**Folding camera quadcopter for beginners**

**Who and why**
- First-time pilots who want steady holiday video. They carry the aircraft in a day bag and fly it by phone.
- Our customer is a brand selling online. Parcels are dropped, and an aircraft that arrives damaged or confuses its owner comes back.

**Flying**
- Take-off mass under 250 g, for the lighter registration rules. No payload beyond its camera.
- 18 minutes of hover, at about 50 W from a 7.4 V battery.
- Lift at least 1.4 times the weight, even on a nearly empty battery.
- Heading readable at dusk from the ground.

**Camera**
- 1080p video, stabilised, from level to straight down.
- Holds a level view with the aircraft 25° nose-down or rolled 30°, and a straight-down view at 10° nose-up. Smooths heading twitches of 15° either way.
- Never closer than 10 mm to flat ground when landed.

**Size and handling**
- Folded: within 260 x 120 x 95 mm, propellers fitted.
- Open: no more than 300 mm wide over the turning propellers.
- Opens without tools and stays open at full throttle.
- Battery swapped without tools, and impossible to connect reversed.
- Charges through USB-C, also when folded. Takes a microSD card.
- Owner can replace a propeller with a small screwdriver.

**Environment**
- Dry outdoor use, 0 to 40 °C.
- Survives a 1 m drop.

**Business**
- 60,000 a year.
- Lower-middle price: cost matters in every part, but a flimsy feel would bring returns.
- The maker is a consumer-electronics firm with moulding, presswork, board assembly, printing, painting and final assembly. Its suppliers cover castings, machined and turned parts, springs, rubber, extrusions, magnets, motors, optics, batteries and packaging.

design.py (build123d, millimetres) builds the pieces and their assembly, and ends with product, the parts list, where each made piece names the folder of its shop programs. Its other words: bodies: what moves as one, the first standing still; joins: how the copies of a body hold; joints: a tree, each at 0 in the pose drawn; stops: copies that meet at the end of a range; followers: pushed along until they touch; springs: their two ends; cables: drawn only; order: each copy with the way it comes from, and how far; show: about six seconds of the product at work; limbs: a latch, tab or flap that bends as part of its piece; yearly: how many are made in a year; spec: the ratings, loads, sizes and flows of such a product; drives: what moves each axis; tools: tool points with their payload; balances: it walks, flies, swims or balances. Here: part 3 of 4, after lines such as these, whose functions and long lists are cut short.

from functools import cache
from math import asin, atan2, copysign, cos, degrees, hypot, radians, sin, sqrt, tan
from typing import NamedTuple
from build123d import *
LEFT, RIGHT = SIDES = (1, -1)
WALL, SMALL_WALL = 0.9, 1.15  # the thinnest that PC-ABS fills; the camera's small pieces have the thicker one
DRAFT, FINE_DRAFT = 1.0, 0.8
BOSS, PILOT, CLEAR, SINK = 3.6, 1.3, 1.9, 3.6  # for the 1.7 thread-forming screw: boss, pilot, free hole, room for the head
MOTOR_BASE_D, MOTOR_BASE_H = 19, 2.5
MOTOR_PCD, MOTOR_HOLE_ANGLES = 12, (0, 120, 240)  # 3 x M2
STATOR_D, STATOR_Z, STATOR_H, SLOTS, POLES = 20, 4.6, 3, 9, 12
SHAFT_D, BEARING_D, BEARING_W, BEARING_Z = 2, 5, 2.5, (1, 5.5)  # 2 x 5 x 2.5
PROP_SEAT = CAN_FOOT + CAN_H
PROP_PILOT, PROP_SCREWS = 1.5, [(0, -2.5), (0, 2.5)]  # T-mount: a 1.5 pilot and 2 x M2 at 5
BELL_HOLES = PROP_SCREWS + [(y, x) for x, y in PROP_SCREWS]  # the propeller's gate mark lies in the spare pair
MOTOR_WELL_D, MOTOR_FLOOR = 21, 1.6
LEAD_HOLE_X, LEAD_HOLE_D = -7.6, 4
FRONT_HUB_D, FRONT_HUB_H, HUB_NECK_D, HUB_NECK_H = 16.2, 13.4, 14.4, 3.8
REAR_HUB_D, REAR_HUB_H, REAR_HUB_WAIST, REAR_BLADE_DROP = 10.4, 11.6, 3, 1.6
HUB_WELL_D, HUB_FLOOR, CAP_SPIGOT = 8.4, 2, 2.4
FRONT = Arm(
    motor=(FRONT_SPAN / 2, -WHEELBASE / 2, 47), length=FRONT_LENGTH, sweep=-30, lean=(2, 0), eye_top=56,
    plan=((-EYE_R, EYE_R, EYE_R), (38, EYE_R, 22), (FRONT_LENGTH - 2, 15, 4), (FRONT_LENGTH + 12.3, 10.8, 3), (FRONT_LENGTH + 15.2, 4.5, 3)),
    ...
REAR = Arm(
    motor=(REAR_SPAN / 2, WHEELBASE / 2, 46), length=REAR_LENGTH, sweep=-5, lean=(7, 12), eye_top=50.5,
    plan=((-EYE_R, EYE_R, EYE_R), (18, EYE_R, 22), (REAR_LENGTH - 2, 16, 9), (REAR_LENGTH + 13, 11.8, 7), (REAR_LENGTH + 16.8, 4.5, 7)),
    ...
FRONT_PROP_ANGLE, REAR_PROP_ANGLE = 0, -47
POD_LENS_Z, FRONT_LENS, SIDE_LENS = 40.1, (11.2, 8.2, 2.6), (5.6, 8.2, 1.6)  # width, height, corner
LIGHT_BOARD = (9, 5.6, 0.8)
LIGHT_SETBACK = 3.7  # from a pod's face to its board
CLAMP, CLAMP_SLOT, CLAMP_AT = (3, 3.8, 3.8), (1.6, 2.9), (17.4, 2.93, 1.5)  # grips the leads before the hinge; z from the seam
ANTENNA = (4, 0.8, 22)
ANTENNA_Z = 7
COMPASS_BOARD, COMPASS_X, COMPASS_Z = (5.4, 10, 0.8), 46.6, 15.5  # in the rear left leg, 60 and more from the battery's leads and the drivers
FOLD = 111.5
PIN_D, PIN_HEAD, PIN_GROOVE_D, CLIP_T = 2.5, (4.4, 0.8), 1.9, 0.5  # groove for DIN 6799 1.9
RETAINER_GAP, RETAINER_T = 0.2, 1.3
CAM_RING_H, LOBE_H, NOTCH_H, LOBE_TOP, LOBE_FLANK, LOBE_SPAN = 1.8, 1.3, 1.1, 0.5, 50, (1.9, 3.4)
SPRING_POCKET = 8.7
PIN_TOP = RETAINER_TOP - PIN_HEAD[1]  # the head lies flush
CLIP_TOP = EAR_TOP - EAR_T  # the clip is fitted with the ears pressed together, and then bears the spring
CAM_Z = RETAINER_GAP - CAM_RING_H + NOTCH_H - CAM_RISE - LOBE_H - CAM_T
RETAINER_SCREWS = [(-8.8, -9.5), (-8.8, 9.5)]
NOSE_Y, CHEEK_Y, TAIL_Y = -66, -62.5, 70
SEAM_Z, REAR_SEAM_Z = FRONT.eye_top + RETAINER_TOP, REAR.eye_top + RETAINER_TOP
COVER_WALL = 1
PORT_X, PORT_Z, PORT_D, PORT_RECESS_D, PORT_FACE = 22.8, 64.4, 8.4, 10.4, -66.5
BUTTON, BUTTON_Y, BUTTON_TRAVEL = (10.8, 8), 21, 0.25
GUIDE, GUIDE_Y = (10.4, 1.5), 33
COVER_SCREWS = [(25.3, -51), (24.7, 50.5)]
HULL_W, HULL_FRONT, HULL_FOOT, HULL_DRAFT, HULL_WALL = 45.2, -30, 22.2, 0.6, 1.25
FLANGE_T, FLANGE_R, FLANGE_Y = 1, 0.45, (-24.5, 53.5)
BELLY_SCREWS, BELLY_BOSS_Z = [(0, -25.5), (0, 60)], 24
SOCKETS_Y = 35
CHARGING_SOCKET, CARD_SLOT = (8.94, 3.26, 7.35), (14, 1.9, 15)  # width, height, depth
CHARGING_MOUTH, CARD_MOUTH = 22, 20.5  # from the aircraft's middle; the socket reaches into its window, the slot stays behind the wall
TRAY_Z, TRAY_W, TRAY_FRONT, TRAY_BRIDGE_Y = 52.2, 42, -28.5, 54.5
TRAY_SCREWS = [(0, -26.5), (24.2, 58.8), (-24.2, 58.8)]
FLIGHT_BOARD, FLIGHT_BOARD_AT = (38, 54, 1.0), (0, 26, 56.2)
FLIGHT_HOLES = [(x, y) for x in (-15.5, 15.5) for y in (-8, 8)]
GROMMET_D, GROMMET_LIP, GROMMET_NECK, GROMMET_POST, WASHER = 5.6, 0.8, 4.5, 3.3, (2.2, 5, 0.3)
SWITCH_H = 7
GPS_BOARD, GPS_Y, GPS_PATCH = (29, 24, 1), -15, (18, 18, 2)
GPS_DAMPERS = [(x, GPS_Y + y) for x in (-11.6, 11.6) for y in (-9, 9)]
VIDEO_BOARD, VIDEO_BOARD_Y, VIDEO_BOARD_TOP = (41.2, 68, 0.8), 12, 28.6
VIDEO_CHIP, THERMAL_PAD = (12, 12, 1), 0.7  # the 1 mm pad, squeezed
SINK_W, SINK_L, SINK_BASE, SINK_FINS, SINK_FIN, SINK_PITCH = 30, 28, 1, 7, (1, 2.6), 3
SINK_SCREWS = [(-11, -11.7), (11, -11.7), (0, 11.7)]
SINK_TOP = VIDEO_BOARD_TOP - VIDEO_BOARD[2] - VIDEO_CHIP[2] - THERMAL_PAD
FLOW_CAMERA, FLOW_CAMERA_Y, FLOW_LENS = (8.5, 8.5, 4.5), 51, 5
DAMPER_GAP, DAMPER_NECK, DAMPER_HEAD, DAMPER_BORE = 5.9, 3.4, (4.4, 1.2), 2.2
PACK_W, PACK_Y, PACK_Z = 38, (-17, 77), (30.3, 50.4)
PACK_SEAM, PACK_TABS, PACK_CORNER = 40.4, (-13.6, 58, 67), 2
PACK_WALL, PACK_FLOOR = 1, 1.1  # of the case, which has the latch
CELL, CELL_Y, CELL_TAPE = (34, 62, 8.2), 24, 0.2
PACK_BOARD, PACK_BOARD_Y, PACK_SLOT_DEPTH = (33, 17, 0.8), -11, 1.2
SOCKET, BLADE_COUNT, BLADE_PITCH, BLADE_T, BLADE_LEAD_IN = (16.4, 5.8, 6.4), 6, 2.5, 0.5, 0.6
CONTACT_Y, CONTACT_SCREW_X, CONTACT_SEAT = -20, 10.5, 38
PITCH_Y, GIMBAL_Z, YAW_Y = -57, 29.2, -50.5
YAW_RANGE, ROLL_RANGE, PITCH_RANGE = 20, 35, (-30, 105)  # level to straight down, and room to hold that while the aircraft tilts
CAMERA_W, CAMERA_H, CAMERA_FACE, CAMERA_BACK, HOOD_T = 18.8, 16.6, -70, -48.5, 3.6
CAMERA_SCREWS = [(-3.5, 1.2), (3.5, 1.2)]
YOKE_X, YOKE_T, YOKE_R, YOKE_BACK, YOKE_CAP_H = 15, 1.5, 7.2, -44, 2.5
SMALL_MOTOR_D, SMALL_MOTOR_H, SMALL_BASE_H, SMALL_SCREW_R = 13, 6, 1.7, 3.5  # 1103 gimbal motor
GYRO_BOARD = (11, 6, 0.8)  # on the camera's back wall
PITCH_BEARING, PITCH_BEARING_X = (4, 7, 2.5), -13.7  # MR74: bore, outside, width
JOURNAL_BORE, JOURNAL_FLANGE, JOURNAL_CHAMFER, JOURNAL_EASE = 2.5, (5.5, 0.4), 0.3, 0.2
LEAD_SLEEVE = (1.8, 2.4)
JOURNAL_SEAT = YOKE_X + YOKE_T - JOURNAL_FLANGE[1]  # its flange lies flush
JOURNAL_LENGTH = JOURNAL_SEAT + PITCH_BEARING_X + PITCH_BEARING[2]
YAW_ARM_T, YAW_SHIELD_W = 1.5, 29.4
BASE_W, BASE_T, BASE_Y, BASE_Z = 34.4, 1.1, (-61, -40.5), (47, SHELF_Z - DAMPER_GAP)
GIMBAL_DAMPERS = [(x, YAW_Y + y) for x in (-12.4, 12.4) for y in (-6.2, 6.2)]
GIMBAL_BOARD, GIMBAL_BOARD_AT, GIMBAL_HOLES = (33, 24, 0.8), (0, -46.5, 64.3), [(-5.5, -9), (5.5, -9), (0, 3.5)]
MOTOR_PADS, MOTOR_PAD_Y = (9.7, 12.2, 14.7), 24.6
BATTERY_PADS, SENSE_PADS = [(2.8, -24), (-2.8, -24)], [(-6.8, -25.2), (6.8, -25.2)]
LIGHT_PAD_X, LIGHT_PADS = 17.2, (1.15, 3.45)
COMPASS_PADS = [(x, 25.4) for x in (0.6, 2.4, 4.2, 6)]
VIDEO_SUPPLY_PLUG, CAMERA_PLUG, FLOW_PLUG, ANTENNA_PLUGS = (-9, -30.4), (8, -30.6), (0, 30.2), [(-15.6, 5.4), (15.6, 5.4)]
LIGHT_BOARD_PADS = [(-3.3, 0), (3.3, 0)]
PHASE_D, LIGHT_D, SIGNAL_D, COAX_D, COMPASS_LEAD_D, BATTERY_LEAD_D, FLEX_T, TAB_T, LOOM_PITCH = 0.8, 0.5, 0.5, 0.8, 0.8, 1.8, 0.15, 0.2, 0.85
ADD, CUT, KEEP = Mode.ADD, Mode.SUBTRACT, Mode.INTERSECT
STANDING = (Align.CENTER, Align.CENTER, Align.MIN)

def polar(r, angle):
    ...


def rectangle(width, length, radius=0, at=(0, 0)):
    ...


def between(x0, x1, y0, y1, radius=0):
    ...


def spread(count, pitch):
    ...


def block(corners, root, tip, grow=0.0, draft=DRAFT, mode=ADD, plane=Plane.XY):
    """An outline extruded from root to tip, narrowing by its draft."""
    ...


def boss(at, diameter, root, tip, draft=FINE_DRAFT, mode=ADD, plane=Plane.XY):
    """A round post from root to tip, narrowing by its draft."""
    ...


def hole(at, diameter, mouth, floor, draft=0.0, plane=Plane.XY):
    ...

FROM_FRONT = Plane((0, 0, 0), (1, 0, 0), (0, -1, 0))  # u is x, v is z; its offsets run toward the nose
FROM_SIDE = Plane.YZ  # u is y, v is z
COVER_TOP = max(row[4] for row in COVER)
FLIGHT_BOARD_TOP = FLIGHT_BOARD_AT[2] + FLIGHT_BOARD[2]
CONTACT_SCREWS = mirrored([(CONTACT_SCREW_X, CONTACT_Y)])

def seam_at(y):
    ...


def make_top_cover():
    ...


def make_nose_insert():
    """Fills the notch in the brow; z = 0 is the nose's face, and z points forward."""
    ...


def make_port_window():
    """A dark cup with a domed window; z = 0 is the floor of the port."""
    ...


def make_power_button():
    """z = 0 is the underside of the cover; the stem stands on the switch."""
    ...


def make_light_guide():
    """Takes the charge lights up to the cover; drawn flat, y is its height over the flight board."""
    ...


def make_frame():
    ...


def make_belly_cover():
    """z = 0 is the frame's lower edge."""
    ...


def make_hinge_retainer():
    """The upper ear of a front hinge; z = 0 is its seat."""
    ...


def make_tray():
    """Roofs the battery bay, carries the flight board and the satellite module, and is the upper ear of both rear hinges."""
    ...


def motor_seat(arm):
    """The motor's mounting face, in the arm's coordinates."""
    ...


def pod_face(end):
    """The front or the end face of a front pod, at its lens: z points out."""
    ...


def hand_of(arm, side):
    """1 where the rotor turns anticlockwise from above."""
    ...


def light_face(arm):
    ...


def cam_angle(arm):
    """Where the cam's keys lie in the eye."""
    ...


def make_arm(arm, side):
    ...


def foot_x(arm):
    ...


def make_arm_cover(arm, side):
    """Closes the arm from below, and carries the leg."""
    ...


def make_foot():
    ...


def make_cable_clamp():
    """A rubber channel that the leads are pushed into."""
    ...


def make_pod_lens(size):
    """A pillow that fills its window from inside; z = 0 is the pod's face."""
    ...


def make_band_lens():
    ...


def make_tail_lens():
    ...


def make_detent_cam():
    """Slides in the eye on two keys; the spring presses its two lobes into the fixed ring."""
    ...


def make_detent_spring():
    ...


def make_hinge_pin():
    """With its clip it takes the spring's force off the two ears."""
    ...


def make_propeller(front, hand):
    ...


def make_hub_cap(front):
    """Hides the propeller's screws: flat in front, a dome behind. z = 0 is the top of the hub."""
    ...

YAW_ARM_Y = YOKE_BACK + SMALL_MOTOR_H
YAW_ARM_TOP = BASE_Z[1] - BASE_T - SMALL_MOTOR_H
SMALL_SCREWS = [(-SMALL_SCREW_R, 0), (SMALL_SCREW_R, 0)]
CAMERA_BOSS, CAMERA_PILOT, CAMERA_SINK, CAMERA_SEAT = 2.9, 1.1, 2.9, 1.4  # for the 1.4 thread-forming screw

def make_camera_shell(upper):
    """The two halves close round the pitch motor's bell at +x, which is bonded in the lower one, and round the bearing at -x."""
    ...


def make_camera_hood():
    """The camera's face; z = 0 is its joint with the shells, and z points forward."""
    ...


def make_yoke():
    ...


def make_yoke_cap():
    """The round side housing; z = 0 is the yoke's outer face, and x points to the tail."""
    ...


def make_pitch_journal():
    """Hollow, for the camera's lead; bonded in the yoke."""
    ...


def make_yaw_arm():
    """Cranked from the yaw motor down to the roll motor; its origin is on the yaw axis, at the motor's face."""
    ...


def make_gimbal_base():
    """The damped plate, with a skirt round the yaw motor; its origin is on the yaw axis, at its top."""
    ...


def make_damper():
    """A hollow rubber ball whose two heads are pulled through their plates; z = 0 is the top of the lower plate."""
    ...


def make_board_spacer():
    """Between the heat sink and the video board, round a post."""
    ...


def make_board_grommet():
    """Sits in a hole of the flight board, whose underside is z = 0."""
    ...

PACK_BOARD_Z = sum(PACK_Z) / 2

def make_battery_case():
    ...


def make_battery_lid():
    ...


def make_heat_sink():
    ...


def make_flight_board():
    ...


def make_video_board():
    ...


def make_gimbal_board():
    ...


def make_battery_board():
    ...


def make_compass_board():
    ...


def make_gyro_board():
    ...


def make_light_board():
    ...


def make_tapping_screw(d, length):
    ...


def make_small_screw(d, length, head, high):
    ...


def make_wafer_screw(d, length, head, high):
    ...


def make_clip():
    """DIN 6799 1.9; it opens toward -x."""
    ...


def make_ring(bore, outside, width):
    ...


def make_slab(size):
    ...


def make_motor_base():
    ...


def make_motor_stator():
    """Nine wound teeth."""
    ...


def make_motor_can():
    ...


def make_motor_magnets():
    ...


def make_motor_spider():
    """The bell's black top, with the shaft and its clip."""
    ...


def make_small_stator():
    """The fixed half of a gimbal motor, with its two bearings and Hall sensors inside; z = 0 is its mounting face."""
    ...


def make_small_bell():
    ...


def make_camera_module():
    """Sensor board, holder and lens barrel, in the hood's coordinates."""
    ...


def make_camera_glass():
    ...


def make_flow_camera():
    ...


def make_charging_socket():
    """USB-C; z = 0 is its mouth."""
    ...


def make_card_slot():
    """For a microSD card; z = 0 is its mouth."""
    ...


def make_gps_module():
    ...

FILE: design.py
def make_gps_patch():
    with BuildPart() as patch:
        block(rectangle(*GPS_PATCH[:2], 1.5), 0, GPS_PATCH[2], draft=0)
        boss((0, 1), 2, GPS_PATCH[2], GPS_PATCH[2] + 0.5, 30)
    return patch.part


BLADE_XS = spread(BLADE_COUNT, BLADE_PITCH)

def make_contact_block():
    """Six blades at 2.5: two for each pole, the thermistor's and the middle tap's. Their tips are bevelled."""
    tip = PACK_Y[0] + 4.4
    side = [(PACK_Y[0] - 1, 2), (tip - BLADE_LEAD_IN, 2), (tip, 2 - BLADE_LEAD_IN)]
    with BuildPart() as contacts:
        block(between(-SOCKET[0] / 2, SOCKET[0] / 2, CONTACT_Y - 3, PACK_Y[0]), PACK_BOARD_Z - 4, PACK_BOARD_Z + 4, draft=0)
        block(rectangle(2 * CONTACT_SCREW_X + 4.4, 4.4, 2, (0, CONTACT_Y)), CONTACT_SEAT, CONTACT_SEAT + 1.3, draft=0)
        for x in BLADE_XS:
            block([(y, PACK_BOARD_Z + way * z, 0) for way in SIDES for y, z in side[::way]], x - BLADE_T / 2, x + BLADE_T / 2, draft=0, plane=FROM_SIDE)
        for at in CONTACT_SCREWS:
            hole(at, CLEAR, CONTACT_SEAT, CONTACT_SEAT + 2)
    return contacts.part


def make_battery_socket():
    """Each slot has a flared mouth."""
    face = PACK_BOARD_Y - SOCKET[1]
    with BuildPart() as socket:
        block(between(-SOCKET[0] / 2, SOCKET[0] / 2, face, PACK_BOARD_Y), PACK_BOARD_Z - SOCKET[2] / 2, PACK_BOARD_Z + SOCKET[2] / 2, draft=0)
        for x in BLADE_XS:
            slot = rectangle(BLADE_T + 0.3, 4.3, 0, (x, PACK_BOARD_Z))
            block(slot, -face, -PACK_Y[0] - 4.75, draft=0, mode=CUT, plane=FROM_FRONT)
            block(slot, -face, -face - BLADE_LEAD_IN, BLADE_LEAD_IN, 45, CUT, FROM_FRONT)
            for side in SIDES:  # the sprung fingers press on both faces of a blade
                boss((x + side * (BLADE_T / 2 + 0.48), PACK_Y[0] + 2.2), 1, PACK_BOARD_Z - 2.2, PACK_BOARD_Z + 2.2, 0)
    return socket.part


def make_cell():
    with BuildPart() as cell:
        Box(*CELL, align=STANDING)
        fillet(cell.edges().filter_by(Axis.Y), 2)
    return cell.part


def make_switch_body():
    with BuildPart() as body:
        Box(6, 6, 3.5, align=STANDING)
        with GridLocations(7.4, 4.5, 2, 2):
            Box(1.6, 0.7, 0.3, align=STANDING)
        hole((0, 0), 3.7, 3.5, 2.2)
    return body.part


def make_switch_plunger():
    with BuildPart() as plunger:
        boss((0, 0), 3.5, 2.7, SWITCH_H, 0)
        chamfer(plunger.edges().group_by(Axis.Z)[-1], 0.15)
    return plunger.part


# Places

ARMS = [(FRONT, LEFT), (FRONT, RIGHT), (REAR, LEFT), (REAR, RIGHT)]
ARM_NAMES = ["Front left", "Front right", "Rear left", "Rear right"]
FLIP = Rot(180, 0, 0)


def arm_at(arm, side, plane=Plane.XY):
    """A plane of the left arm's coordinates, on either arm of the open aircraft."""
    origin, x, z = (Vector(v.X, side * v.Y, v.Z) for v in (plane.origin, plane.x_dir, plane.z_dir))
    return Pos(side * arm.hinge[0], arm.hinge[1]) * Rot(0, 0, 90 - side * (90 - arm.sweep)) * Plane(origin, x, z).location


def eye_at(arm, side, z):
    return Pos(side * arm.hinge[0], arm.hinge[1], arm.eye_top + z)


def motor_at(arm, side):
    return arm_at(arm, side, motor_seat(arm))


def rotor_at(arm, side):
    return motor_at(arm, side) * Rot(0, 0, side * ((FRONT_PROP_ANGLE if arm is FRONT else REAR_PROP_ANGLE) - arm.sweep))


def propeller_at(arm, side):
    return rotor_at(arm, side) * Pos(0, 0, PROP_SEAT)


def leaning(plane):
    """Follows the draft of a pod's wall."""
    return Plane(plane.origin, plane.x_dir, plane.z_dir + Vector(0, 0, tan(radians(DRAFT))))


def antenna_plane():
    """The inside of a front leg's rear wall."""
    (z0, x0, x1, w0, _), (z1, _, _, w1, _) = FRONT.leg[-2], FRONT.leg[-3]
    slope = (w1 - w0) / 2 / (z1 - z0)
    return Plane(((x0 + x1) / 2 + 0.2, w0 / 2 - 1.1 * WALL + slope * (ANTENNA_Z - z0) - ANTENNA[1] / 2, ANTENNA_Z), (1, 0, 0), (0, slope, 1))


def compass_plane():
    """The inside of a rear leg's rear wall; z points forward, and y up."""
    (z0, _, _, w0, _), (z1, _, _, w1, _) = REAR.leg[-2], REAR.leg[-3]
    slope = (w1 - w0) / 2 / (z1 - z0)
    return Plane((COMPASS_X, w0 / 2 - 1.1 * WALL + slope * (COMPASS_Z - z0) - 0.02, COMPASS_Z), (1, 0, 0), (0, -1, slope))


def facing(at, way, x=(1, 0, 0)):
    return Plane(at, x, way).location


NOSEWARD, TAILWARD, UP, DOWN = (0, -1, 0), (0, 1, 0), (0, 0, 1), (0, 0, -1)
CAMERA_AT = Pos(0, PITCH_Y, GIMBAL_Z)
HOOD_AT = facing((0, CAMERA_FACE + HOOD_T, GIMBAL_Z), NOSEWARD)
YAW_MOTOR_AT = facing((0, YAW_Y, BASE_Z[1] - BASE_T), DOWN)
ROLL_MOTOR_AT = facing((0, YAW_ARM_Y, GIMBAL_Z), NOSEWARD)
PITCH_MOTOR_AT = facing((YOKE_X, PITCH_Y, GIMBAL_Z), (-1, 0, 0), TAILWARD)
SMALL_MOTORS = [YAW_MOTOR_AT, ROLL_MOTOR_AT, PITCH_MOTOR_AT]
PITCH_BEARING_AT = facing((PITCH_BEARING_X, PITCH_Y, GIMBAL_Z), (1, 0, 0), TAILWARD)
GYRO_AT = facing((0, CAMERA_BACK - SMALL_WALL - GYRO_BOARD[1] / 2 * tan(radians(DRAFT)), GIMBAL_Z), NOSEWARD)
COMPASS_AT = arm_at(REAR, LEFT, compass_plane())
JOURNAL_AT = facing((-JOURNAL_SEAT, PITCH_Y, GIMBAL_Z), (1, 0, 0), TAILWARD)
RETAINERS = [eye_at(FRONT, side, RETAINER_GAP) * Rot(0, 0, 90 - 90 * side) for side in SIDES]
LIGHT_BOARDS = [arm_at(arm, side, light_face(arm).offset(-2 * WALL - LIGHT_BOARD[2])) for arm, side in ARMS] + [arm_at(FRONT, side, pod_face(False).offset(-LIGHT_SETBACK - LIGHT_BOARD[2])) for side in SIDES]
GPS_Z = TRAY_Z + WALL + DAMPER_GAP
VIDEO_BOARD_AT = Pos(0, VIDEO_BOARD_Y, VIDEO_BOARD_TOP) * Rot(0, 180, 0)
PACK_BOARD_AT = facing((0, PACK_BOARD_Y + PACK_BOARD[2], PACK_BOARD_Z), NOSEWARD)
CELL_Z = [PACK_Z[0] + PACK_FLOOR + k * (CELL[2] + CELL_TAPE / 2) for k in range(2)]
SWITCH_AT = Pos(0, BUTTON_Y, FLIGHT_BOARD_TOP)
MOTOR_SCREW, GIMBAL_SCREW = (2, 4, 4.8, 0.8), (1.4, 3, 3, 0.5)  # wide heads, for they bear on plastic: thread, length, head, its height

if __name__ == "__main__":
    sink_screw, screw_5 = make_tapping_screw(1.7, 4.5), make_tapping_screw(1.7, 5)
    camera_screw, motor_screw = make_tapping_screw(1.4, 5), make_wafer_screw(*MOTOR_SCREW)
    prop_screw, gimbal_screw = make_small_screw(2, 4, 3, 1.1), make_wafer_screw(*GIMBAL_SCREW)
    base, stator, can, magnets, spider = make_motor_base(), make_motor_stator(), make_motor_can(), make_motor_magnets(), make_motor_spider()
    bearing, small_stator, small_bell = make_ring(SHAFT_D + 0.02, BEARING_D, BEARING_W), make_small_stator(), make_small_bell()
    pin, clip, cam, spring, retainer = make_hinge_pin(), make_clip(), make_detent_cam(), make_detent_spring(), make_hinge_retainer()
    front_lens, side_lens, band, tail_lens, foot = make_pod_lens(FRONT_LENS), make_pod_lens(SIDE_LENS), make_band_lens(), make_tail_lens(), make_foot()
    flat_cap, dome_cap, yoke_cap, window = make_hub_cap(True), make_hub_cap(False), make_yoke_cap(), make_port_window()
    damper, grommet, light_board, antenna, cell = make_damper(), make_board_grommet(), make_light_board(), make_slab(ANTENNA), make_cell()
    clamp, washer, spacer = make_cable_clamp(), make_ring(*WASHER), make_board_spacer()

    assembly = Compound(children=[
        Location() * make_frame(),  # Frame-1
        Location() * make_top_cover(),  # Top cover-1
        Pos(0, 0, HULL_FOOT) * make_belly_cover(),  # Belly cover-1
        Location() * make_tray(),  # Tray-1
        facing((0, NOSE_Y, 0), NOSEWARD) * make_nose_insert(),  # Nose insert-1
        *[facing((side * PORT_X, CHEEK_Y - 0.1, PORT_Z), NOSEWARD) * window for side in SIDES],  # Port window
        Pos(0, BUTTON_Y, COVER_TOP - COVER_WALL) * make_power_button(),  # Power button-1
        facing((0, GUIDE_Y, FLIGHT_BOARD_TOP), NOSEWARD) * make_light_guide(),  # Light guide-1
        *[Pos(side * x, y, seam_at(y) - FLANGE_T) * FLIP * screw_5 for x, y in COVER_SCREWS for side in SIDES],  # Cover screw
        *[Pos(*at, BELLY_BOSS_Z - WALL) * FLIP * screw_5 for at in BELLY_SCREWS],  # Belly screw
        *[Pos(x, y, REAR_SEAM_Z if x else TRAY_Z + WALL) * screw_5 for x, y in TRAY_SCREWS],  # Tray screw

        arm_at(FRONT, LEFT) * make_arm(FRONT, LEFT),  # Front left arm-1
        arm_at(FRONT, RIGHT) * make_arm(FRONT, RIGHT),  # Front right arm-1
        arm_at(REAR, LEFT) * make_arm(REAR, LEFT),  # Rear left arm-1
        arm_at(REAR, RIGHT) * make_arm(REAR, RIGHT),  # Rear right arm-1
        arm_at(FRONT, LEFT) * make_arm_cover(FRONT, LEFT),  # Front left leg-1
        arm_at(FRONT, RIGHT) * make_arm_cover(FRONT, RIGHT),  # Front right leg-1
        arm_at(REAR, LEFT) * make_arm_cover(REAR, LEFT),  # Rear left leg-1
        arm_at(REAR, RIGHT) * make_arm_cover(REAR, RIGHT),  # Rear right leg-1
        *[arm_at(arm, side) * Pos(x, side * y, z + 0.6) * FLIP * screw_5 for arm, side in ARMS for x, y, z in arm.screws],  # Leg screw
        arm_at(FRONT, LEFT) * Pos(foot_x(FRONT), 0) * foot,  # Red foot-1
        arm_at(FRONT, RIGHT) * Pos(foot_x(FRONT), 0) * foot,  # Green foot-1
        *[arm_at(REAR, side) * Pos(foot_x(REAR), 0) * foot for side in SIDES],  # Rear foot
        arm_at(FRONT, LEFT, leaning(pod_face(False))) * front_lens,  # Red front lens-1
        arm_at(FRONT, RIGHT, leaning(pod_face(False))) * front_lens,  # Green front lens-1
        arm_at(FRONT, LEFT, leaning(pod_face(True))) * side_lens,  # Red side lens-1
        arm_at(FRONT, RIGHT, leaning(pod_face(True))) * side_lens,  # Blue side lens-1
        arm_at(FRONT, LEFT) * band,  # Amber band-1
        arm_at(FRONT, RIGHT) * band,  # Blue band-1
        arm_at(REAR, LEFT, light_face(REAR)) * tail_lens,  # White tail lens-1
        arm_at(REAR, RIGHT, light_face(REAR)) * tail_lens,  # Red tail lens-1
        *[place * light_board for place in LIGHT_BOARDS],  # Light board
        *[arm_at(FRONT, side, antenna_plane()) * antenna for side in SIDES],  # Antenna
        COMPASS_AT * make_compass_board(),  # Compass board-1
        *[arm_at(arm, side, Plane(CLAMP_AT).offset(arm.seam[0][1])) * clamp for arm, side in ARMS],  # Cable clamp

        *[eye_at(arm, side, -SPRING_POCKET) * spring for arm, side in ARMS],  # Detent spring
        *[arm_at(arm, side) * Pos(0, 0, arm.eye_top + CAM_Z) * Rot(0, 0, side * cam_angle(arm)) * cam for arm, side in ARMS],  # Detent cam
        *[eye_at(arm, side, PIN_TOP) * pin for arm, side in ARMS],  # Hinge pin
        *[eye_at(arm, side, CLIP_TOP - CLIP_T - 0.025) * Rot(0, 0, 90 - 90 * side) * clip for arm, side in ARMS],  # Hinge clip
        *[place * retainer for place in RETAINERS],  # Hinge retainer
        *[place * Pos(*at, RETAINER_T) * screw_5 for place in RETAINERS for at in RETAINER_SCREWS],  # Retainer screw

        *[motor_at(*each) * base for each in ARMS],  # Motor base
        *[motor_at(*each) * stator for each in ARMS],  # Motor stator
        *[motor_at(*each) * Pos(0, 0, z) * bearing for each in ARMS for z in BEARING_Z],  # Motor bearing
        *[rotor_at(*each) * can for each in ARMS],  # Motor can
        *[rotor_at(*each) * magnets for each in ARMS],  # Motor magnets
        *[rotor_at(*each) * spider for each in ARMS],  # Motor spider
        *[motor_at(*each) * Pos(*polar(MOTOR_PCD / 2, a), -MOTOR_FLOOR) * FLIP * motor_screw for each in ARMS for a in MOTOR_HOLE_ANGLES],  # Motor screw
        propeller_at(FRONT, LEFT) * make_propeller(True, hand_of(FRONT, LEFT)),  # Front left propeller-1
        propeller_at(FRONT, RIGHT) * make_propeller(True, hand_of(FRONT, RIGHT)),  # Front right propeller-1
        propeller_at(REAR, LEFT) * make_propeller(False, hand_of(REAR, LEFT)),  # Rear left propeller-1
        propeller_at(REAR, RIGHT) * make_propeller(False, hand_of(REAR, RIGHT)),  # Rear right propeller-1
        *[propeller_at(*each) * Pos(*at, HUB_FLOOR) * prop_screw for each in ARMS for at in PROP_SCREWS],  # Propeller screw
        *[propeller_at(FRONT, side) * Pos(0, 0, FRONT_HUB_H) * flat_cap for side in SIDES],  # Flat cap
        *[propeller_at(REAR, side) * Pos(0, 0, REAR_HUB_H) * dome_cap for side in SIDES],  # Dome cap

        Pos(0, YAW_Y, BASE_Z[1]) * make_gimbal_base(),  # Gimbal base-1
        *[Pos(*at, BASE_Z[1]) * damper for at in GIMBAL_DAMPERS],  # Damper
        *[Pos(*at, TRAY_Z + WALL) * damper for at in GPS_DAMPERS],  # Damper
        Pos(0, YAW_Y, YAW_ARM_TOP) * make_yaw_arm(),  # Yaw arm-1
        CAMERA_AT * make_yoke(),  # Yoke-1
        *[facing((side * (YOKE_X + YOKE_T), PITCH_Y, GIMBAL_Z), (side, 0, 0), TAILWARD) * yoke_cap for side in SIDES],  # Yoke cap
        *[place * small_stator for place in SMALL_MOTORS],  # Gimbal stator
        *[place * small_bell for place in SMALL_MOTORS],  # Gimbal bell
        *[place * Pos(*at, -wall) * FLIP * gimbal_screw for place, wall in zip(SMALL_MOTORS, (BASE_T, YAW_ARM_T, YOKE_T)) for at in SMALL_SCREWS],  # Stator screw
        *[place * Pos(*at, SMALL_MOTOR_H + wall) * gimbal_screw for place, wall in zip(SMALL_MOTORS, (YAW_ARM_T, YOKE_T)) for at in SMALL_SCREWS],  # Bell screw
        PITCH_BEARING_AT * make_ring(PITCH_BEARING[0], 5.1, PITCH_BEARING[2]),  # Bearing inner ring-1
        PITCH_BEARING_AT * make_ring(5.2, *PITCH_BEARING[1:]),  # Bearing outer ring-1
        JOURNAL_AT * make_pitch_journal(),  # Pitch journal-1
        JOURNAL_AT * Pos(0, 0, -JOURNAL_FLANGE[1]) * make_ring(*LEAD_SLEEVE, JOURNAL_LENGTH + JOURNAL_FLANGE[1] + 0.5),  # Lead sleeve-1
        CAMERA_AT * make_camera_shell(True),  # Upper camera shell-1
        CAMERA_AT * make_camera_shell(False),  # Lower camera shell-1
        HOOD_AT * make_camera_hood(),  # Camera hood-1
        HOOD_AT * make_camera_module(),  # Camera module-1
        HOOD_AT * make_camera_glass(),  # Camera glass-1
        GYRO_AT * make_gyro_board(),  # Gyro board-1
        *[CAMERA_AT * Pos(*at, CAMERA_SEAT) * camera_screw for at in CAMERA_SCREWS],  # Camera screw
        Pos(*GIMBAL_BOARD_AT) * make_gimbal_board(),  # Gimbal board-1
        *[Pos(*GIMBAL_BOARD_AT) * Pos(*at, GIMBAL_BOARD[2]) * screw_5 for at in GIMBAL_HOLES],  # Gimbal board screw

        Pos(*FLIGHT_BOARD_AT) * make_flight_board(),  # Flight board-1
        *[Pos(*FLIGHT_BOARD_AT) * Pos(*at) * grommet for at in FLIGHT_HOLES],  # Board grommet
        *[Pos(*FLIGHT_BOARD_AT) * Pos(*at, FLIGHT_BOARD[2] + GROMMET_LIP) * washer for at in FLIGHT_HOLES],  # Grommet washer
        *[Pos(*FLIGHT_BOARD_AT) * Pos(*at, FLIGHT_BOARD[2] + GROMMET_LIP + WASHER[2]) * screw_5 for at in FLIGHT_HOLES],  # Flight board screw
        SWITCH_AT * make_switch_body(),  # Switch body-1
        SWITCH_AT * make_switch_plunger(),  # Switch plunger-1
        Pos(0, GPS_Y, GPS_Z) * make_gps_module(),  # Satellite module-1
        Pos(0, GPS_Y, GPS_Z + GPS_BOARD[2]) * make_gps_patch(),  # Satellite patch-1
        VIDEO_BOARD_AT * make_video_board(),  # Video board-1
        Pos(0, 0, SINK_TOP + THERMAL_PAD) * make_slab(VIDEO_CHIP),  # Video chip-1
        facing((RIGHT * CHARGING_MOUTH, SOCKETS_Y, VIDEO_BOARD_TOP - VIDEO_BOARD[2] - CHARGING_SOCKET[1] / 2), (RIGHT, 0, 0), TAILWARD) * make_charging_socket(),  # Charging socket-1
        facing((LEFT * CARD_MOUTH, SOCKETS_Y, VIDEO_BOARD_TOP - VIDEO_BOARD[2] - CARD_SLOT[1] / 2), (LEFT, 0, 0), TAILWARD) * make_card_slot(),  # Card slot-1
        Pos(0, 0, SINK_TOP) * make_slab((*VIDEO_CHIP[:2], THERMAL_PAD)),  # Thermal pad-1
        Pos(0, 0, SINK_TOP) * make_heat_sink(),  # Heat sink-1
        *[Pos(*at, SINK_TOP) * spacer for at in SINK_SCREWS],  # Board spacer
        *[Pos(*at, SINK_TOP - SINK_BASE) * FLIP * sink_screw for at in SINK_SCREWS],  # Heat sink screw
        Pos(0, FLOW_CAMERA_Y, HULL_FOOT) * make_flow_camera(),  # Downward camera-1

        Location() * make_contact_block(),  # Contact block-1
        *[Pos(side * CONTACT_SCREW_X, CONTACT_Y, CONTACT_SEAT + 1.3) * screw_5 for side in SIDES],  # Contact screw
        Location() * make_battery_case(),  # Battery case-1
        Location() * make_battery_lid(),  # Battery lid-1
        *[Pos(0, CELL_Y, z) * cell for z in CELL_Z],  # Cell
        PACK_BOARD_AT * make_battery_board(),  # Battery board-1
        Location() * make_battery_socket(),  # Battery socket-1
    ])

GREY, PALE, BLACK = "#a9aeae plastic", "#e4e6e7 plastic", "#1d1d1f plastic"
RED, GREEN, BLUE, AMBER = "#ff2d6e plastic", "#10f0b4 plastic", "#14d8f8 plastic", "#ffc21e plastic"
ROTOR_MOTOR = "brushless outrunner motor 2003, 2900 KV, 0.25 ohm, 7.4 V 2.4 A, shaft 2, two 2 x 5 x 2.5 bearings"
GIMBAL_MOTOR = "brushless gimbal motor 1103 with Hall sensors and two bearings, 7.4 V 0.3 A"
CAMERA = "camera module 1080p, 3.3 V 0.4 W, with lens and micro-coaxial lead"
SATELLITE = "GPS and BeiDou receiver module with 18 x 18 x 2 patch, 3.3 V 0.1 W"
SWITCH = "tactile switch 6 x 6 x 7, surface mount, 1.6 N"
MR74 = "ball bearing MR74 ZZ, 4 x 7 x 2.5"


def made(folder, material, finish, **more):
    return {"folder": folder, "material": material, "finish": finish, **more}


def bought(name, material, finish, grams, **more):
    return {"bought": name, "material": material, "finish": finish, "grams": grams, **more}


def tapped(d, pitch, places, mouth, floor):
    return [{"male": False, "d": d, "pitch": pitch, "from": [*at, mouth], "to": [*at, floor]} for at in places]


def small_screw(d, pitch, length, head, grams):
    name = f"spectacle screw M{d} x {length}, head {head}, slotted, stainless, with thread-locking patch"
    return bought(name, "stainless steel 304", "stainless steel", grams, threads=[{"male": True, "d": d, "pitch": pitch, "from": [0, 0, 0], "to": [0, 0, -length]}])


def wafer_screw(size, pitch, grams):
    d, length, head, _ = size
    return small_screw(d, pitch, length, head, grams) | {"bought": f"wafer-head screw M{d} x {length}, head {head}, cross recess, stainless, with dry nylon locking patch"}


def folder(name):
    return name.lower().replace(" ", "_")


pieces = {
    "Frame": made("frame", "PC-ABS", "#bcc0c0 plastic"),
    "Top cover": made("top_cover", "ABS", PALE),
    "Belly cover": made("belly_cover", "ABS", GREY),
    "Tray": made("tray", "PC-ABS", GREY),
    "Nose insert": made("nose_insert", "ABS", "#38383a plastic"),
    "Port window": made("port_window", "acrylic", "#0c0c0e plastic"),
    "Power button": made("power_button", "ABS", PALE),
    "Light guide": made("light_guide", "acrylic", "#c9cccd plastic"),
    **{f"{name} {kind}": made(folder(f"{name} {kind}"), "PC-ABS", GREY) for name in ARM_NAMES for kind in ("arm", "leg")},
    **{f"{name} propeller": made(folder(f"{name} propeller"), "PA6-GF30", "#2c2c2f plastic") for name in ARM_NAMES},
    "Flat cap": made("flat_cap", "TPU", BLACK),
    "Dome cap": made("dome_cap", "TPU", BLACK),
    **{name: made("foot", "TPU", finish) for name, finish in (("Red foot", "#ff3b40 plastic"), ("Green foot", "#4f9f88 plastic"), ("Rear foot", GREY))},
    **{name: made("front_lens", "acrylic", finish) for name, finish in (("Red front lens", RED), ("Green front lens", GREEN))},
    **{name: made("side_lens", "acrylic", finish) for name, finish in (("Red side lens", RED), ("Blue side lens", BLUE))},
    **{name: made("band_lens", "acrylic", finish) for name, finish in (("Amber band", AMBER), ("Blue band", BLUE))},
    **{name: made("tail_lens", "acrylic", finish) for name, finish in (("White tail lens", "#c9cccd plastic"), ("Red tail lens", "#ff9db0 plastic"))},
    "Cable clamp": made("cable_clamp", "TPU", "dark grey rubber"),
    "Hinge retainer": made("hinge_retainer", "PC-ABS", GREY),
    "Detent cam": made("detent_cam", "acetal (POM)", "white plastic"),
    "Detent spring": made("detent_spring", "spring steel", "zinc steel"),
    "Hinge pin": made("hinge_pin", "cold-heading steel C10C", "nickel"),
    "Gimbal base": made("gimbal_base", "PC-ABS", "#141415 plastic"),
    "Damper": made("damper", "silicone", "dark grey rubber"),
    "Yaw arm": made("yaw_arm", "PA6-GF30", "#141415 plastic"),
    "Yoke": made("yoke", "PC-ABS", BLACK),
    "Yoke cap": made("yoke_cap", "PC-ABS", BLACK),
    "Pitch journal": made("pitch_journal", "brass C360", "brass"),
    "Upper camera shell": made("upper_camera_shell", "ABS", BLACK),
    "Lower camera shell": made("lower_camera_shell", "ABS", BLACK),
    "Camera hood": made("camera_hood", "ABS", "#333336 plastic"),
    "Board grommet": made("board_grommet", "silicone", "dark grey rubber"),
    "Board spacer": made("board_spacer", "PA6", "white plastic"),
    "Heat sink": made("heat_sink", "aluminium 6063-T6", "black anodised"),
    "Battery case": made("battery_case", "PC-ABS V0", GREY),
    "Battery lid": made("battery_lid", "PC-ABS V0", GREY),
    **{name: made(folder(name), "FR4", "green") for name in ("Flight board", "Video board", "Gimbal board", "Battery board", "Light board", "Compass board", "Gyro board")},

    "Motor base": bought(ROTOR_MOTOR, "aluminium", "black anodised", 1.2, threads=tapped(2, 0.4, [polar(MOTOR_PCD / 2, a) for a in MOTOR_HOLE_ANGLES], 0, MOTOR_BASE_H)),
    "Motor stator": bought(ROTOR_MOTOR, "copper on silicon steel", "copper", 3.8),
    "Motor bearing": bought(ROTOR_MOTOR, "bearing steel", "steel", 0.2),
    "Motor can": bought(ROTOR_MOTOR, "aluminium and steel", "aluminium", 2.0),
    "Motor magnets": bought(ROTOR_MOTOR, "neodymium", "nickel", 1.6),
    "Motor spider": bought(ROTOR_MOTOR, "aluminium and steel", "black anodised", 1.2, threads=tapped(2, 0.4, BELL_HOLES, PROP_SEAT, PROP_SEAT - 2.6)),
    "Gimbal stator": bought(GIMBAL_MOTOR, "aluminium, copper and steel", "black anodised", 1.2, threads=tapped(1.4, 0.3, SMALL_SCREWS, 0, SMALL_BASE_H + 0.5)),
    "Gimbal bell": bought(GIMBAL_MOTOR, "aluminium and steel", "black anodised", 0.9, threads=tapped(1.4, 0.3, SMALL_SCREWS, SMALL_MOTOR_H, SMALL_MOTOR_H - SMALL_BASE_H)),
    "Bearing inner ring": bought(MR74, "bearing steel", "steel", 0.12),
    "Bearing outer ring": bought(MR74, "bearing steel", "steel", 0.2),
    "Camera module": bought(CAMERA, "plastic", "#2a2a2d plastic", 1.4),
    "Camera glass": bought(CAMERA, "glass", "#4a4270 plastic", 0.1),
    "Lead sleeve": bought("PVC cable sleeve 1.8 x 2.4, cut to length", "pvc", BLACK, 0.02),
    "Downward camera": bought("optical-flow camera module, 3.3 V 0.1 W", "plastic", BLACK, 0.4),
    "Satellite module": bought(SATELLITE, "FR4", "green plastic", 1.6),
    "Satellite patch": bought(SATELLITE, "ceramic", "#d9c9a8 plastic", 2.1),
    "Antenna": bought("5 GHz Wi-Fi strip antenna with 0.81 coaxial lead", "FR4", BLACK, 0.3),
    "Video chip": bought("camera processor chip, 12 x 12, 3.3 V 1.2 W", "epoxy", BLACK, 0.3),
    "Charging socket": bought("USB-C socket, 16 contacts, 8.94 x 3.26 x 7.35, surface mount", "steel and nylon", "steel", 0.6),
    "Card slot": bought("microSD card slot, push-push, 14 x 15 x 1.9, surface mount", "steel and nylon", "steel", 0.5),
    "Thermal pad": bought("soft thermal pad 12 x 12, 3 W/mK, 1 thick when free", "silicone", "#8fa6c4 rubber", 0.2),
    "Switch body": bought(SWITCH, "pa6", "black plastic", 0.25),
    "Switch plunger": bought(SWITCH, "pom", "grey plastic", 0.058),
    "Contact block": bought("battery blade connector, 6 ways at 2.5, 20 A, with flange", "nylon and gilt copper alloy", BLACK, 1.0),
    "Battery socket": bought("battery blade socket, 6 ways at 2.5, 20 A", "nylon and gilt copper alloy", BLACK, 0.7),
    "Cell": bought("lithium polymer pouch cell 823462, 3.7 V, 2200 mAh, 10 C", "foil pouch, lithium polymer", "silver foil", 35),
    "Hinge clip": {"bought": "DIN6799 1.9"},
    **{f"{name} screw": {"bought": "TAPPING 1.7x5"} for name in ("Cover", "Belly", "Tray", "Leg", "Retainer", "Flight board", "Gimbal board", "Contact")},
    "Heat sink screw": {"bought": "TAPPING 1.7x4.5"},
    "Grommet washer": {"bought": "ISO7089 M2"},
    "Camera screw": {"bought": "TAPPING 1.4x5"},
    "Motor screw": wafer_screw(MOTOR_SCREW, 0.4, 0.2),  # tightened to 0.08 N m: 16 MPa under the head; no liquid locker, which cracks PC-ABS
    "Propeller screw": small_screw(2, 0.4, 4, 3, 0.132),
    **{f"{name} screw": wafer_screw(GIMBAL_SCREW, 0.3, 0.06) for name in ("Stator", "Bell")},  # tightened to 0.025 N m: 17 MPa
}


def copies(name, *numbers):
    return [f"{name}-{n}" for n in numbers]


def share(name, k, count):
    """The copies of a piece that belong to the k-th arm or motor."""
    return copies(name, *range(k * count + 1, (k + 1) * count + 1))


def xyz(vector):
    return [round(v, 3) for v in vector]


def way(place, sign=1):
    return xyz(place.z_axis.direction * sign)


def put(names, come=None, travel=12, **more):
    step = {"put": [names] if isinstance(names, str) else names, **more}
    return {**step, "from": list(come), "travel": travel} if come else step


FEET = ["Red foot-1", "Green foot-1", "Rear foot-1", "Rear foot-2"]
TOP_LENSES = ["Amber band-1", "Blue band-1", "White tail lens-1", "Red tail lens-1"]
POD_LENSES = [["Red front lens-1", "Red side lens-1"], ["Green front lens-1", "Blue side lens-1"], [], []]
HUB_CAPS = ["Flat cap-1", "Flat cap-2", "Dome cap-1", "Dome cap-2"]
UPPER_EARS = ["Hinge retainer-1", "Hinge retainer-2", "Tray-1", "Tray-1"]

bodies = {"frame": ["Frame-1"]}
joins, joints, stops, followers, springs, drives, arm_groups, propeller_steps = [], [], [], [], [], [], [], []

for k, ((arm, side), title) in enumerate(zip(ARMS, ARM_NAMES)):
    name, n, front = title.lower(), k + 1, arm is FRONT
    shell, cover, propeller, detent = f"{title} arm-1", f"{title} leg-1", f"{title} propeller-1", f"Detent cam-{n}"
    fixed = [f"Motor base-{n}", f"Motor stator-{n}", *share("Motor bearing", k, 2)]
    turning = [f"Motor can-{n}", f"Motor magnets-{n}", f"Motor spider-{n}"]
    lights = copies("Light board", n, n + 4) if front else copies("Light board", n)
    leg_screws = [f"Leg screw-{sum(len(other.screws) for other, _ in ARMS[:k]) + m + 1}" for m in range(len(arm.screws))]
    in_leg, clamp = copies("Antenna", n) if front else ["Compass board-1"] * (side == LEFT), f"Cable clamp-{n}"
    axis, hinge = way(motor_at(arm, side)), xyz(eye_at(arm, side, 0).position)
    bodies[f"{name} arm"] = [shell, cover, FEET[k], TOP_LENSES[k], *POD_LENSES[k], *lights, *in_leg, clamp, *fixed, f"Detent spring-{n}", *share("Motor screw", k, 3), *leg_screws]
    bodies[f"{name} cam"] = [detent]
    bodies[f"{name} rotor"] = [*turning, propeller, HUB_CAPS[k], *share("Propeller screw", k, 2)]
    joins += [[part, shell, "glue"] for part in (TOP_LENSES[k], *POD_LENSES[k], *lights, clamp)] + [[part, cover, "glue"] for part in in_leg]
    joins += [[FEET[k], cover, "snap"], [HUB_CAPS[k], propeller, "snap" if front else "press"]]
    joints += [
        {"name": f"{name} fold", "type": "hinge", "on": "frame", "moves": f"{name} arm", "at": hinge, "axis": [0, 0, side], "range": [0, FOLD], "holds_by": [detent, UPPER_EARS[k]], "lifted": True,
         **({"after": {f"{name.replace('front', 'rear')} fold": FOLD}} if front else {})},
        {"name": f"{name} detent", "type": "slide", "on": f"{name} arm", "moves": f"{name} cam", "at": hinge, "axis": [0, 0, -1], "range": [0, NOTCH_H]},
        {"name": f"{name} rotor", "type": "hinge", "on": f"{name} arm", "moves": f"{name} rotor", "at": xyz(motor_at(arm, side).position), "axis": [v * hand_of(arm, side) for v in axis]},
    ]
    stops += [{"joint": f"{name} fold", "at": angle, "between": [shell, "Frame-1"]} for angle in (0, FOLD)]
    followers.append({"joint": f"{name} detent", "between": [detent, UPPER_EARS[k]], "toward": -1})
    springs.append({"copy": f"Detent spring-{n}", "from": [f"{name} arm", xyz(eye_at(arm, side, -SPRING_POCKET).position)], "to": [f"{name} cam", xyz(eye_at(arm, side, CAM_Z).position)]})
    # 2900 rpm/V gives 3.3 mN m an ampere: 2.4 A for good, 4 A at the peak. Hovering takes 12,000 rpm and 2 A.
    # Winding, driver and leads have 0.4 ohm: 4 A at 16,200 rpm need 7.2 V and lift 1.8 times the weight, 1.6 times on a pack that is down to 6.8 V. The speed is the driver's limit.
    drives.append({"joint": f"{name} rotor", "by": [f"Motor stator-{n}", f"Motor magnets-{n}"], "rated": 0.008, "peak": 0.013, "speed": 17000 * 6})
    arm_groups.append({"group": f"{name} leg", "steps": [put(cover), put(FEET[k], DOWN, 6), *[put(part, way(arm_at(arm, side, antenna_plane())) if front else UP, 40) for part in in_leg]]})
    arm_groups.append({"group": f"{name} arm", "steps": [
        put(shell), put(fixed + turning, axis), put(share("Motor screw", k, 3), way(motor_at(arm, side), -1), 16),
        *[put(part, path=[xyz(Vector(way(arm_at(arm, side, leaning(pod_face(end))))) * -1.45), [0, 0, -14]]) for end, part in enumerate(POD_LENSES[k])],
        put(TOP_LENSES[k], UP, 16), put(lights, DOWN, 20), put(clamp, DOWN), put(f"@{name} leg", DOWN, 14), put(leg_screws, DOWN, 10),
        put(f"Detent spring-{n}", UP), put(detent, UP),
    ]})
    propeller_steps += [put(propeller, axis), put(share("Propeller screw", k, 2), axis, 20), put(HUB_CAPS[k], axis)]

bodies.update({
    "yaw arm": ["Yaw arm-1", "Gimbal bell-1", "Gimbal stator-2", *share("Bell screw", 0, 2), *share("Stator screw", 1, 2)],
    "yoke": ["Yoke-1", "Gimbal bell-2", "Gimbal stator-3", "Pitch journal-1", "Lead sleeve-1", "Bearing inner ring-1", *copies("Yoke cap", 1, 2), *share("Bell screw", 1, 2), *share("Stator screw", 2, 2)],
    "camera": ["Upper camera shell-1", "Lower camera shell-1", "Camera hood-1", "Camera module-1", "Camera glass-1", "Gyro board-1", "Gimbal bell-3", "Bearing outer ring-1", *copies("Camera screw", 1, 2)],
    "battery": ["Battery case-1", "Battery lid-1", "Battery board-1", "Battery socket-1", *copies("Cell", 1, 2)],
    "button": ["Power button-1", "Switch plunger-1"],
})
joins += [
    *[[part, "Top cover-1", "glue"] for part in ("Nose insert-1", "Port window-1", "Port window-2", "Light guide-1")],
    *[[cap, "Yoke-1", "glue"] for cap in copies("Yoke cap", 1, 2)],
    ["Pitch journal-1", "Yoke-1", "glue"], ["Lead sleeve-1", "Pitch journal-1", "glue"],
    ["Camera glass-1", "Camera module-1", "glue"], ["Camera module-1", "Camera hood-1", "glue"], ["Camera hood-1", "Lower camera shell-1", "glue"],
    ["Gimbal bell-3", "Lower camera shell-1", "glue"], ["Gyro board-1", "Lower camera shell-1", "glue"],
    ["Downward camera-1", "Belly cover-1", "glue"],
    ["Switch body-1", "Flight board-1", "solder"], ["Video chip-1", "Video board-1", "solder"],
    ["Charging socket-1", "Video board-1", "solder"], ["Card slot-1", "Video board-1", "solder"],
    ["Thermal pad-1", "Heat sink-1", "glue"],  # it sticks by its own tack
    ["Battery socket-1", "Battery board-1", "solder"],
    ["Battery lid-1", "Battery case-1", "glue"],  # the lid is solvent bonded
    ["Cell-1", "Battery case-1", "glue"], ["Cell-2", "Cell-1", "glue"],  # double-sided tape
]
AXES_CROSS = [0, PITCH_Y, GIMBAL_Z]
LATCH_LIFT = 8.5
joints += [
    {"name": "gimbal yaw", "type": "hinge", "on": "frame", "moves": "yaw arm", "at": [0, YAW_Y, YAW_ARM_TOP], "axis": [0, 0, 1], "range": [-YAW_RANGE, YAW_RANGE]},
    {"name": "gimbal roll", "type": "hinge", "on": "yaw arm", "moves": "yoke", "at": [0, YOKE_BACK, GIMBAL_Z], "axis": [0, 1, 0], "range": [-ROLL_RANGE, ROLL_RANGE]},
    {"name": "gimbal pitch", "type": "hinge", "on": "yoke", "moves": "camera", "at": AXES_CROSS, "axis": [1, 0, 0], "range": list(PITCH_RANGE)},
    {"name": "battery", "type": "slide", "on": "frame", "moves": "battery", "at": [0, 0, PACK_SEAM], "axis": [0, 1, 0], "range": [0, PACK_Y[1] - PACK_Y[0]], "comes_out": True,
     "after": {"latch": LATCH_LIFT}},
    {"name": "power button", "type": "slide", "on": "frame", "moves": "button", "at": [0, BUTTON_Y, COVER_TOP], "axis": [0, 0, -1], "range": [0, BUTTON_TRAVEL], "holds_by": ["Switch plunger-1", "Switch body-1"]},
]
stops.append({"joint": "battery", "at": 0, "between": ["Battery case-1", "Contact block-1"]})
drives += [{"joint": f"gimbal {axis}", "by": [f"Gimbal stator-{n}", f"Gimbal bell-{n}"], "rated": 0.002, "peak": 0.004, "speed": 100} for n, axis in enumerate(("yaw", "roll", "pitch"), 1)]


def small_motor(n):
    return [f"Gimbal stator-{n}", f"Gimbal bell-{n}"]


order = [
    put("Frame-1"),
    put("Contact block-1", UP, 30), put(copies("Contact screw", 1, 2), UP, 30),
    {"group": "video board", "steps": [put("Video board-1"), put(["Video chip-1", "Charging socket-1", "Card slot-1"], DOWN)]},
    {"group": "heat sink", "steps": [put("Heat sink-1"), put("Thermal pad-1", UP)]},
    put("@video board", DOWN), put(copies("Board spacer", 1, 2, 3), DOWN), put("@heat sink", DOWN), put(copies("Heat sink screw", 1, 2, 3), DOWN),
    *arm_groups,
    *[put(f"@{name.lower()} arm", UP, 70) for name in ARM_NAMES],
    {"group": "tray", "steps": [put("Tray-1"), put(share("Damper", 1, 4), UP)]},
    put("@tray", UP, 20), put(copies("Tray screw", 1, 2, 3), UP, 20), put(["Satellite module-1", "Satellite patch-1"], UP),
    put(copies("Hinge retainer", 1, 2), UP), put(share("Retainer screw", 0, 4), UP),
    put(share("Hinge pin", 0, 4), UP, 24),
    *[put(f"Hinge clip-{k + 1}", (side, 0, 0), 6) for k, (arm, side) in enumerate(ARMS)],
    {"group": "flight board", "steps": [put("Flight board-1"), put(["Switch body-1", "Switch plunger-1"], UP), put(share("Board grommet", 0, 4), UP)]},
    put("@flight board", UP), put(share("Grommet washer", 0, 4), UP), put(share("Flight board screw", 0, 4), UP),
    {"group": "hood", "steps": [put("Camera hood-1"), put(["Camera module-1", "Camera glass-1"], TAILWARD)]},
    {"group": "camera", "steps": [
        put("Lower camera shell-1"), put("Gyro board-1", UP), put(small_motor(3), UP), put(["Bearing inner ring-1", "Bearing outer ring-1"], UP),
        put("Upper camera shell-1", UP), put(copies("Camera screw", 1, 2), UP), put("@hood", NOSEWARD),
    ]},
    {"group": "gimbal", "steps": [
        put("Yaw arm-1"), put(small_motor(1), UP), put(share("Bell screw", 0, 2), DOWN),
        put("Gimbal base-1", UP, 16), put(share("Stator screw", 0, 2), UP), put(share("Damper", 0, 4), UP),
        put(small_motor(2), NOSEWARD, 30), put(share("Stator screw", 1, 2), TAILWARD),
        put("Yoke-1", NOSEWARD, 30), put(share("Bell screw", 1, 2), NOSEWARD, 25),
        put("@camera", NOSEWARD, 25), put(share("Stator screw", 2, 2), (1, 0, 0)), put("Pitch journal-1", (-1, 0, 0)), put("Lead sleeve-1", (-1, 0, 0)),
        put("Yoke cap-1", (1, 0, 0)), put("Yoke cap-2", (-1, 0, 0)),
    ]},
    put("@gimbal", DOWN, 45), put("Gimbal board-1", UP), put(copies("Gimbal board screw", 1, 2, 3), UP),
    # The belly is shut only now, when the supply, both antennas and both cameras are plugged into the video board
    {"group": "belly", "steps": [put("Belly cover-1"), put("Downward camera-1", UP)]},
    put("@belly", DOWN), put(copies("Belly screw", 1, 2), DOWN),
    {"group": "top cover", "steps": [
        put("Top cover-1"), put(copies("Port window", 1, 2), NOSEWARD), put("Nose insert-1", DOWN), put("Light guide-1", DOWN, 20), put("Power button-1", DOWN, 20),
    ]},
    put("@top cover", UP, 25), put(share("Cover screw", 0, 4), DOWN, 20),
    *propeller_steps,
    {"group": "battery board", "steps": [put("Battery board-1"), put("Battery socket-1", NOSEWARD)]},
    {"group": "battery", "steps": [put("Battery case-1"), put("Cell-1", UP), put("Cell-2", UP), put("@battery board", UP, 20), put("Battery lid-1", UP)]},
    put("@battery", TAILWARD, 100),
]


def headings(route):
    """A lead runs through each point toward its neighbours, unless the point has a way of its own."""
    steps = [(b[1] - a[1]).normalized() for a, b in zip(route, route[1:])]
    return [(own or a + b).normalized() for (_, _, own), a, b in zip(route, [steps[0], *steps], [*steps, steps[-1]])]


def on(body, *points, place=Location(), along=None):
    return [(body, (place * Pos(p)).position, along and Vector(along)) for p in points]


def strand(loom, left, above):
    """One wire of a loom."""
    wire, ways = [], headings(loom)
    up = Vector(UP if abs(ways[0].Z) < 0.9 else TAILWARD)
    for (body, point, _), before, heading in zip(loom, [ways[0], *ways], ways):
        if before.cross(heading).length > 1e-6:
            up = up.rotate(Axis((0, 0, 0), before.cross(heading)), before.get_angle(heading))
        up = (up - heading * up.dot(heading)).normalized()
        wire.append((body, point + up.cross(heading) * left + up * above, heading))
    return wire


def lead(d, colour, route, side=LEFT):
    def handed(v):
        return xyz((side * v.X, v.Y, v.Z))

    through = [[body if side == LEFT else body.replace("left", "right"), handed(point), handed(heading)] for (body, point, _), heading in zip(route, headings(route))]
    return {"d": d, "finish": f"{colour} rubber", "through": through}


def arm_leads(arm, side):
    """Three phases, the lights' pair and the lead of an antenna or the compass: along the arm, round the pin and out of the eye. Folded, they lie in a bight beside it."""
    front = arm is FRONT
    body, place, end = ("front left arm" if front else "rear left arm"), arm_at(arm, LEFT), -1 if front else 1
    eye = arm.seam[0][1] + 1.35
    loom = on(body, (20, 2.9, eye + 2.4), (13, 3.2, eye + 2.1), (9.4, 3.3, eye + 1.1), (5.2, 3.2, eye), (1.6, 3.7, eye), (*polar(4, 100), eye), place=place)
    if front:
        loom += on("frame", (20.6, -28.4, eye + 0.6), (17.6, -26.6, 48.6), (17, -24, 53), (17.2, -19, 57), (17.2, -11, 60.4), (16.6, -6, 62.6))
    else:
        loom += on("frame", (23, 65.6, eye + 0.6), (22.4, 62.9, 45), (22.4, 62.6, 52), (20.8, 61, 56.6), (17.4, 57.4, 60.8))
    leads = []
    for k, pad in enumerate(MOTOR_PADS):
        row = (k - 1) * LOOM_PITCH
        start = on(body, (LEAD_HOLE_X + 0.4, row, STATOR_Z - 1), (LEAD_HOLE_X + 0.2, row, -0.6), (LEAD_HOLE_X - 2.2, row, -3.8), place=motor_at(arm, LEFT))
        run = on(body, *([(42, 2.4 + row / 2, 45.2 + row), (33.5, 3, 47.4 + row)] if front else [(28, 2 + row / 2, 41.6 + row)]), place=place)
        finish = on("frame", (0.7 * pad + 5.6, end * (MOTOR_PAD_Y + 2.6), 4.6), (pad + 0.3, end * (MOTOR_PAD_Y + 0.5), 2.2), (pad, end * MOTOR_PAD_Y, 0), place=FLIGHT_PADS)
        leads.append(lead(PHASE_D, ("black", "grey", "white")[k], start + run + strand(loom, LOOM_PITCH / 2, row) + finish, side))
    for k, ((x, _), colour) in enumerate(zip(LIGHT_BOARD_PADS, ("red", "black"))):
        lamp, row, y = LIGHT_BOARDS[ARMS.index((arm, LEFT))], (1 - k) * LOOM_PITCH, end * LIGHT_PADS[1 - k]
        start = on(body, (x, 0, 0), (x - 0.4, 0.4, -1.4), place=lamp) + on(body, (24, 2.4, eye + 3.4), place=place) * k
        finish = on("frame", (18.4 + 0.6 * k, end * 24, 4), (18.2 + 0.6 * k, y + end * 5, 4), (LIGHT_PAD_X + 0.2, y + end * 0.8, 2), (LIGHT_PAD_X, y, 0), place=FLIGHT_PADS)
        leads.append(lead(LIGHT_D, colour, start + strand(loom, -LOOM_PITCH / 2, row)[1 - k:] + finish, side))
        if front:  # on to the pod's light
            run = on(body, (33.5, -2.8, 48 + k), (44, -2.6, 42.6 + k), (55, -3.4, 39.6 + k), place=place)
            leads.append(lead(LIGHT_D, colour, on(body, (x, 0, 0), (x + 0.2, -0.1, -1), (x + 2.2, -1.2, -2.8), place=lamp) + run + on(body, (x, 0, -2.4), (x, 0, 0), place=LIGHT_BOARDS[len(ARMS)]), side))
    last = strand(loom, -LOOM_PITCH / 2, -LOOM_PITCH)
    if front:
        start = on(body, (0, 0, ANTENNA[2]), (0, -0.4, ANTENNA[2] + 4), place=arm_at(arm, LEFT, antenna_plane())) + on(body, (44, 2, 40), (39, 3, 44), (33.5, 3.6, 45.6), (27, 3, 46), place=place)
        finish = on("frame", (17, -27, 42), (16.4, -25.6, 31), (16.6, -23.6, 26), (17.4, -18, 24.6), (17.4, 9, 25)) + on("frame", (*ANTENNA_PLUGS[0], VIDEO_BOARD[2] + 1.2), place=VIDEO_BOARD_AT)
        leads.append(lead(COAX_D, "grey", start + last[:7] + finish, side))
    elif side == LEFT:  # four cores in one sheath
        start = on(body, (0, 3, COMPASS_BOARD[2]), (0, 5.4, 2), place=COMPASS_AT) + on(body, (43, 2.6, 30), (36, 3, 37.6), (28, 3.4, 39.4), place=place)
        x, y = COMPASS_PADS[2]
        leads.append(lead(COMPASS_LEAD_D, "blue", start + last + on("frame", (10, y + 4.4, 5.6), (x + 0.4, y + 1.4, 3.4), (x, y, 0), place=FLIGHT_PADS)))
    return leads


# Supply, from two lithium polymer cells behind the pack's board, which protects and balances them:
#   VBAT   7.4 V, 7 A hovering, 11 A for good, 16 A peak   20 A fuse in the pack, blade contacts, a close pair of 18 AWG leads to the flight board
#          switched off, only the sleeping drivers and the charger hang on it, with 50 uA; the pack's thermistor and middle tap have a blade and a lead each
#   VSW    7.4 V, 1.1 A, switched on by the button, held by the processor and fused at 2 A   video board, gimbal board, lights
#   +3V3   0.15 A, converter on the flight board, behind the same switch   processor, inertial unit, barometer, compass, satellite module
#   +3V3   0.9 A, converter on the video board   video chip, radio, both cameras, memory card
#   +3V3   0.05 A, regulator on the gimbal board   its processor, the Hall sensors and the camera's gyro
#   CHARGE 8.4 V, 0.8 A, from the USB-C socket's 5 V by the charger on the video board, fused at 2 A   the pack, in the aircraft, open or folded
#          the pack's thermistor goes on to the charger by the sixth core of the video board's lead: it charges from 0 to 45 C only
# Rotors: a gate driver and a bridge of six transistors each on the flight board, 2.4 A and 4 A peak, by three 26 AWG ETFE wires; they sense back-EMF.
#   The processor sets each up and reads its current over I2C, counts its speed, and has a fault line and an off line to all four.
# Gimbal motors: one three-phase driver each on the gimbal board, 0.3 A, by a flat lead that also carries the Hall signals. The loop closes on the gyro in the camera.
# Lights: VSW and a switched return from the flight board, 7 mA each through two LEDs in series. Cameras and antennas: plugs on the video board.
# There are no brakes, fans or stop button: the processor disarms the drivers by their off line, and the battery pulls out.
FLIGHT_PADS, GIMBAL_PADS = Pos(0, FLIGHT_BOARD_AT[1], FLIGHT_BOARD_TOP), Pos(*GIMBAL_BOARD_AT) * Pos(0, 0, GIMBAL_BOARD[2])
CONTACT_TOP = PACK_BOARD_Z + 4
cables = [each for arm, side in ARMS for each in arm_leads(arm, side)]
for (x, y), blade_x, colour in zip(BATTERY_PADS, (5, -5), ("red", "black")):
    near, lying = copysign(BATTERY_LEAD_D / 2, x), FLIGHT_BOARD_TOP + BATTERY_LEAD_D / 2
    run = [(blade_x, CONTACT_Y, CONTACT_TOP), (0.7 * blade_x, CONTACT_Y, 49), (near, -16.6, 53.4), (near, -8, 55), (1.5 * near, -2.4, lying - 0.1), (x, FLIGHT_BOARD_AT[1] + y, lying)]
    cables.append(lead(BATTERY_LEAD_D, colour, on("frame", *run)))
for (x, y), colour in zip(SENSE_PADS, ("yellow", "white")):
    side = copysign(1, x)
    run = [(side * BLADE_PITCH / 2, CONTACT_Y - 2, CONTACT_TOP), (side * 2, CONTACT_Y - 2, 50), (side * 3.4, -17, 54), (side * 4, -8, 55.2), (side * 5.4, -2.2, 58), (0.95 * x, -0.2, 58.6)]
    cables.append(lead(LIGHT_D, colour, on("frame", *run) + on("frame", (x, y, 0), place=FLIGHT_PADS)))
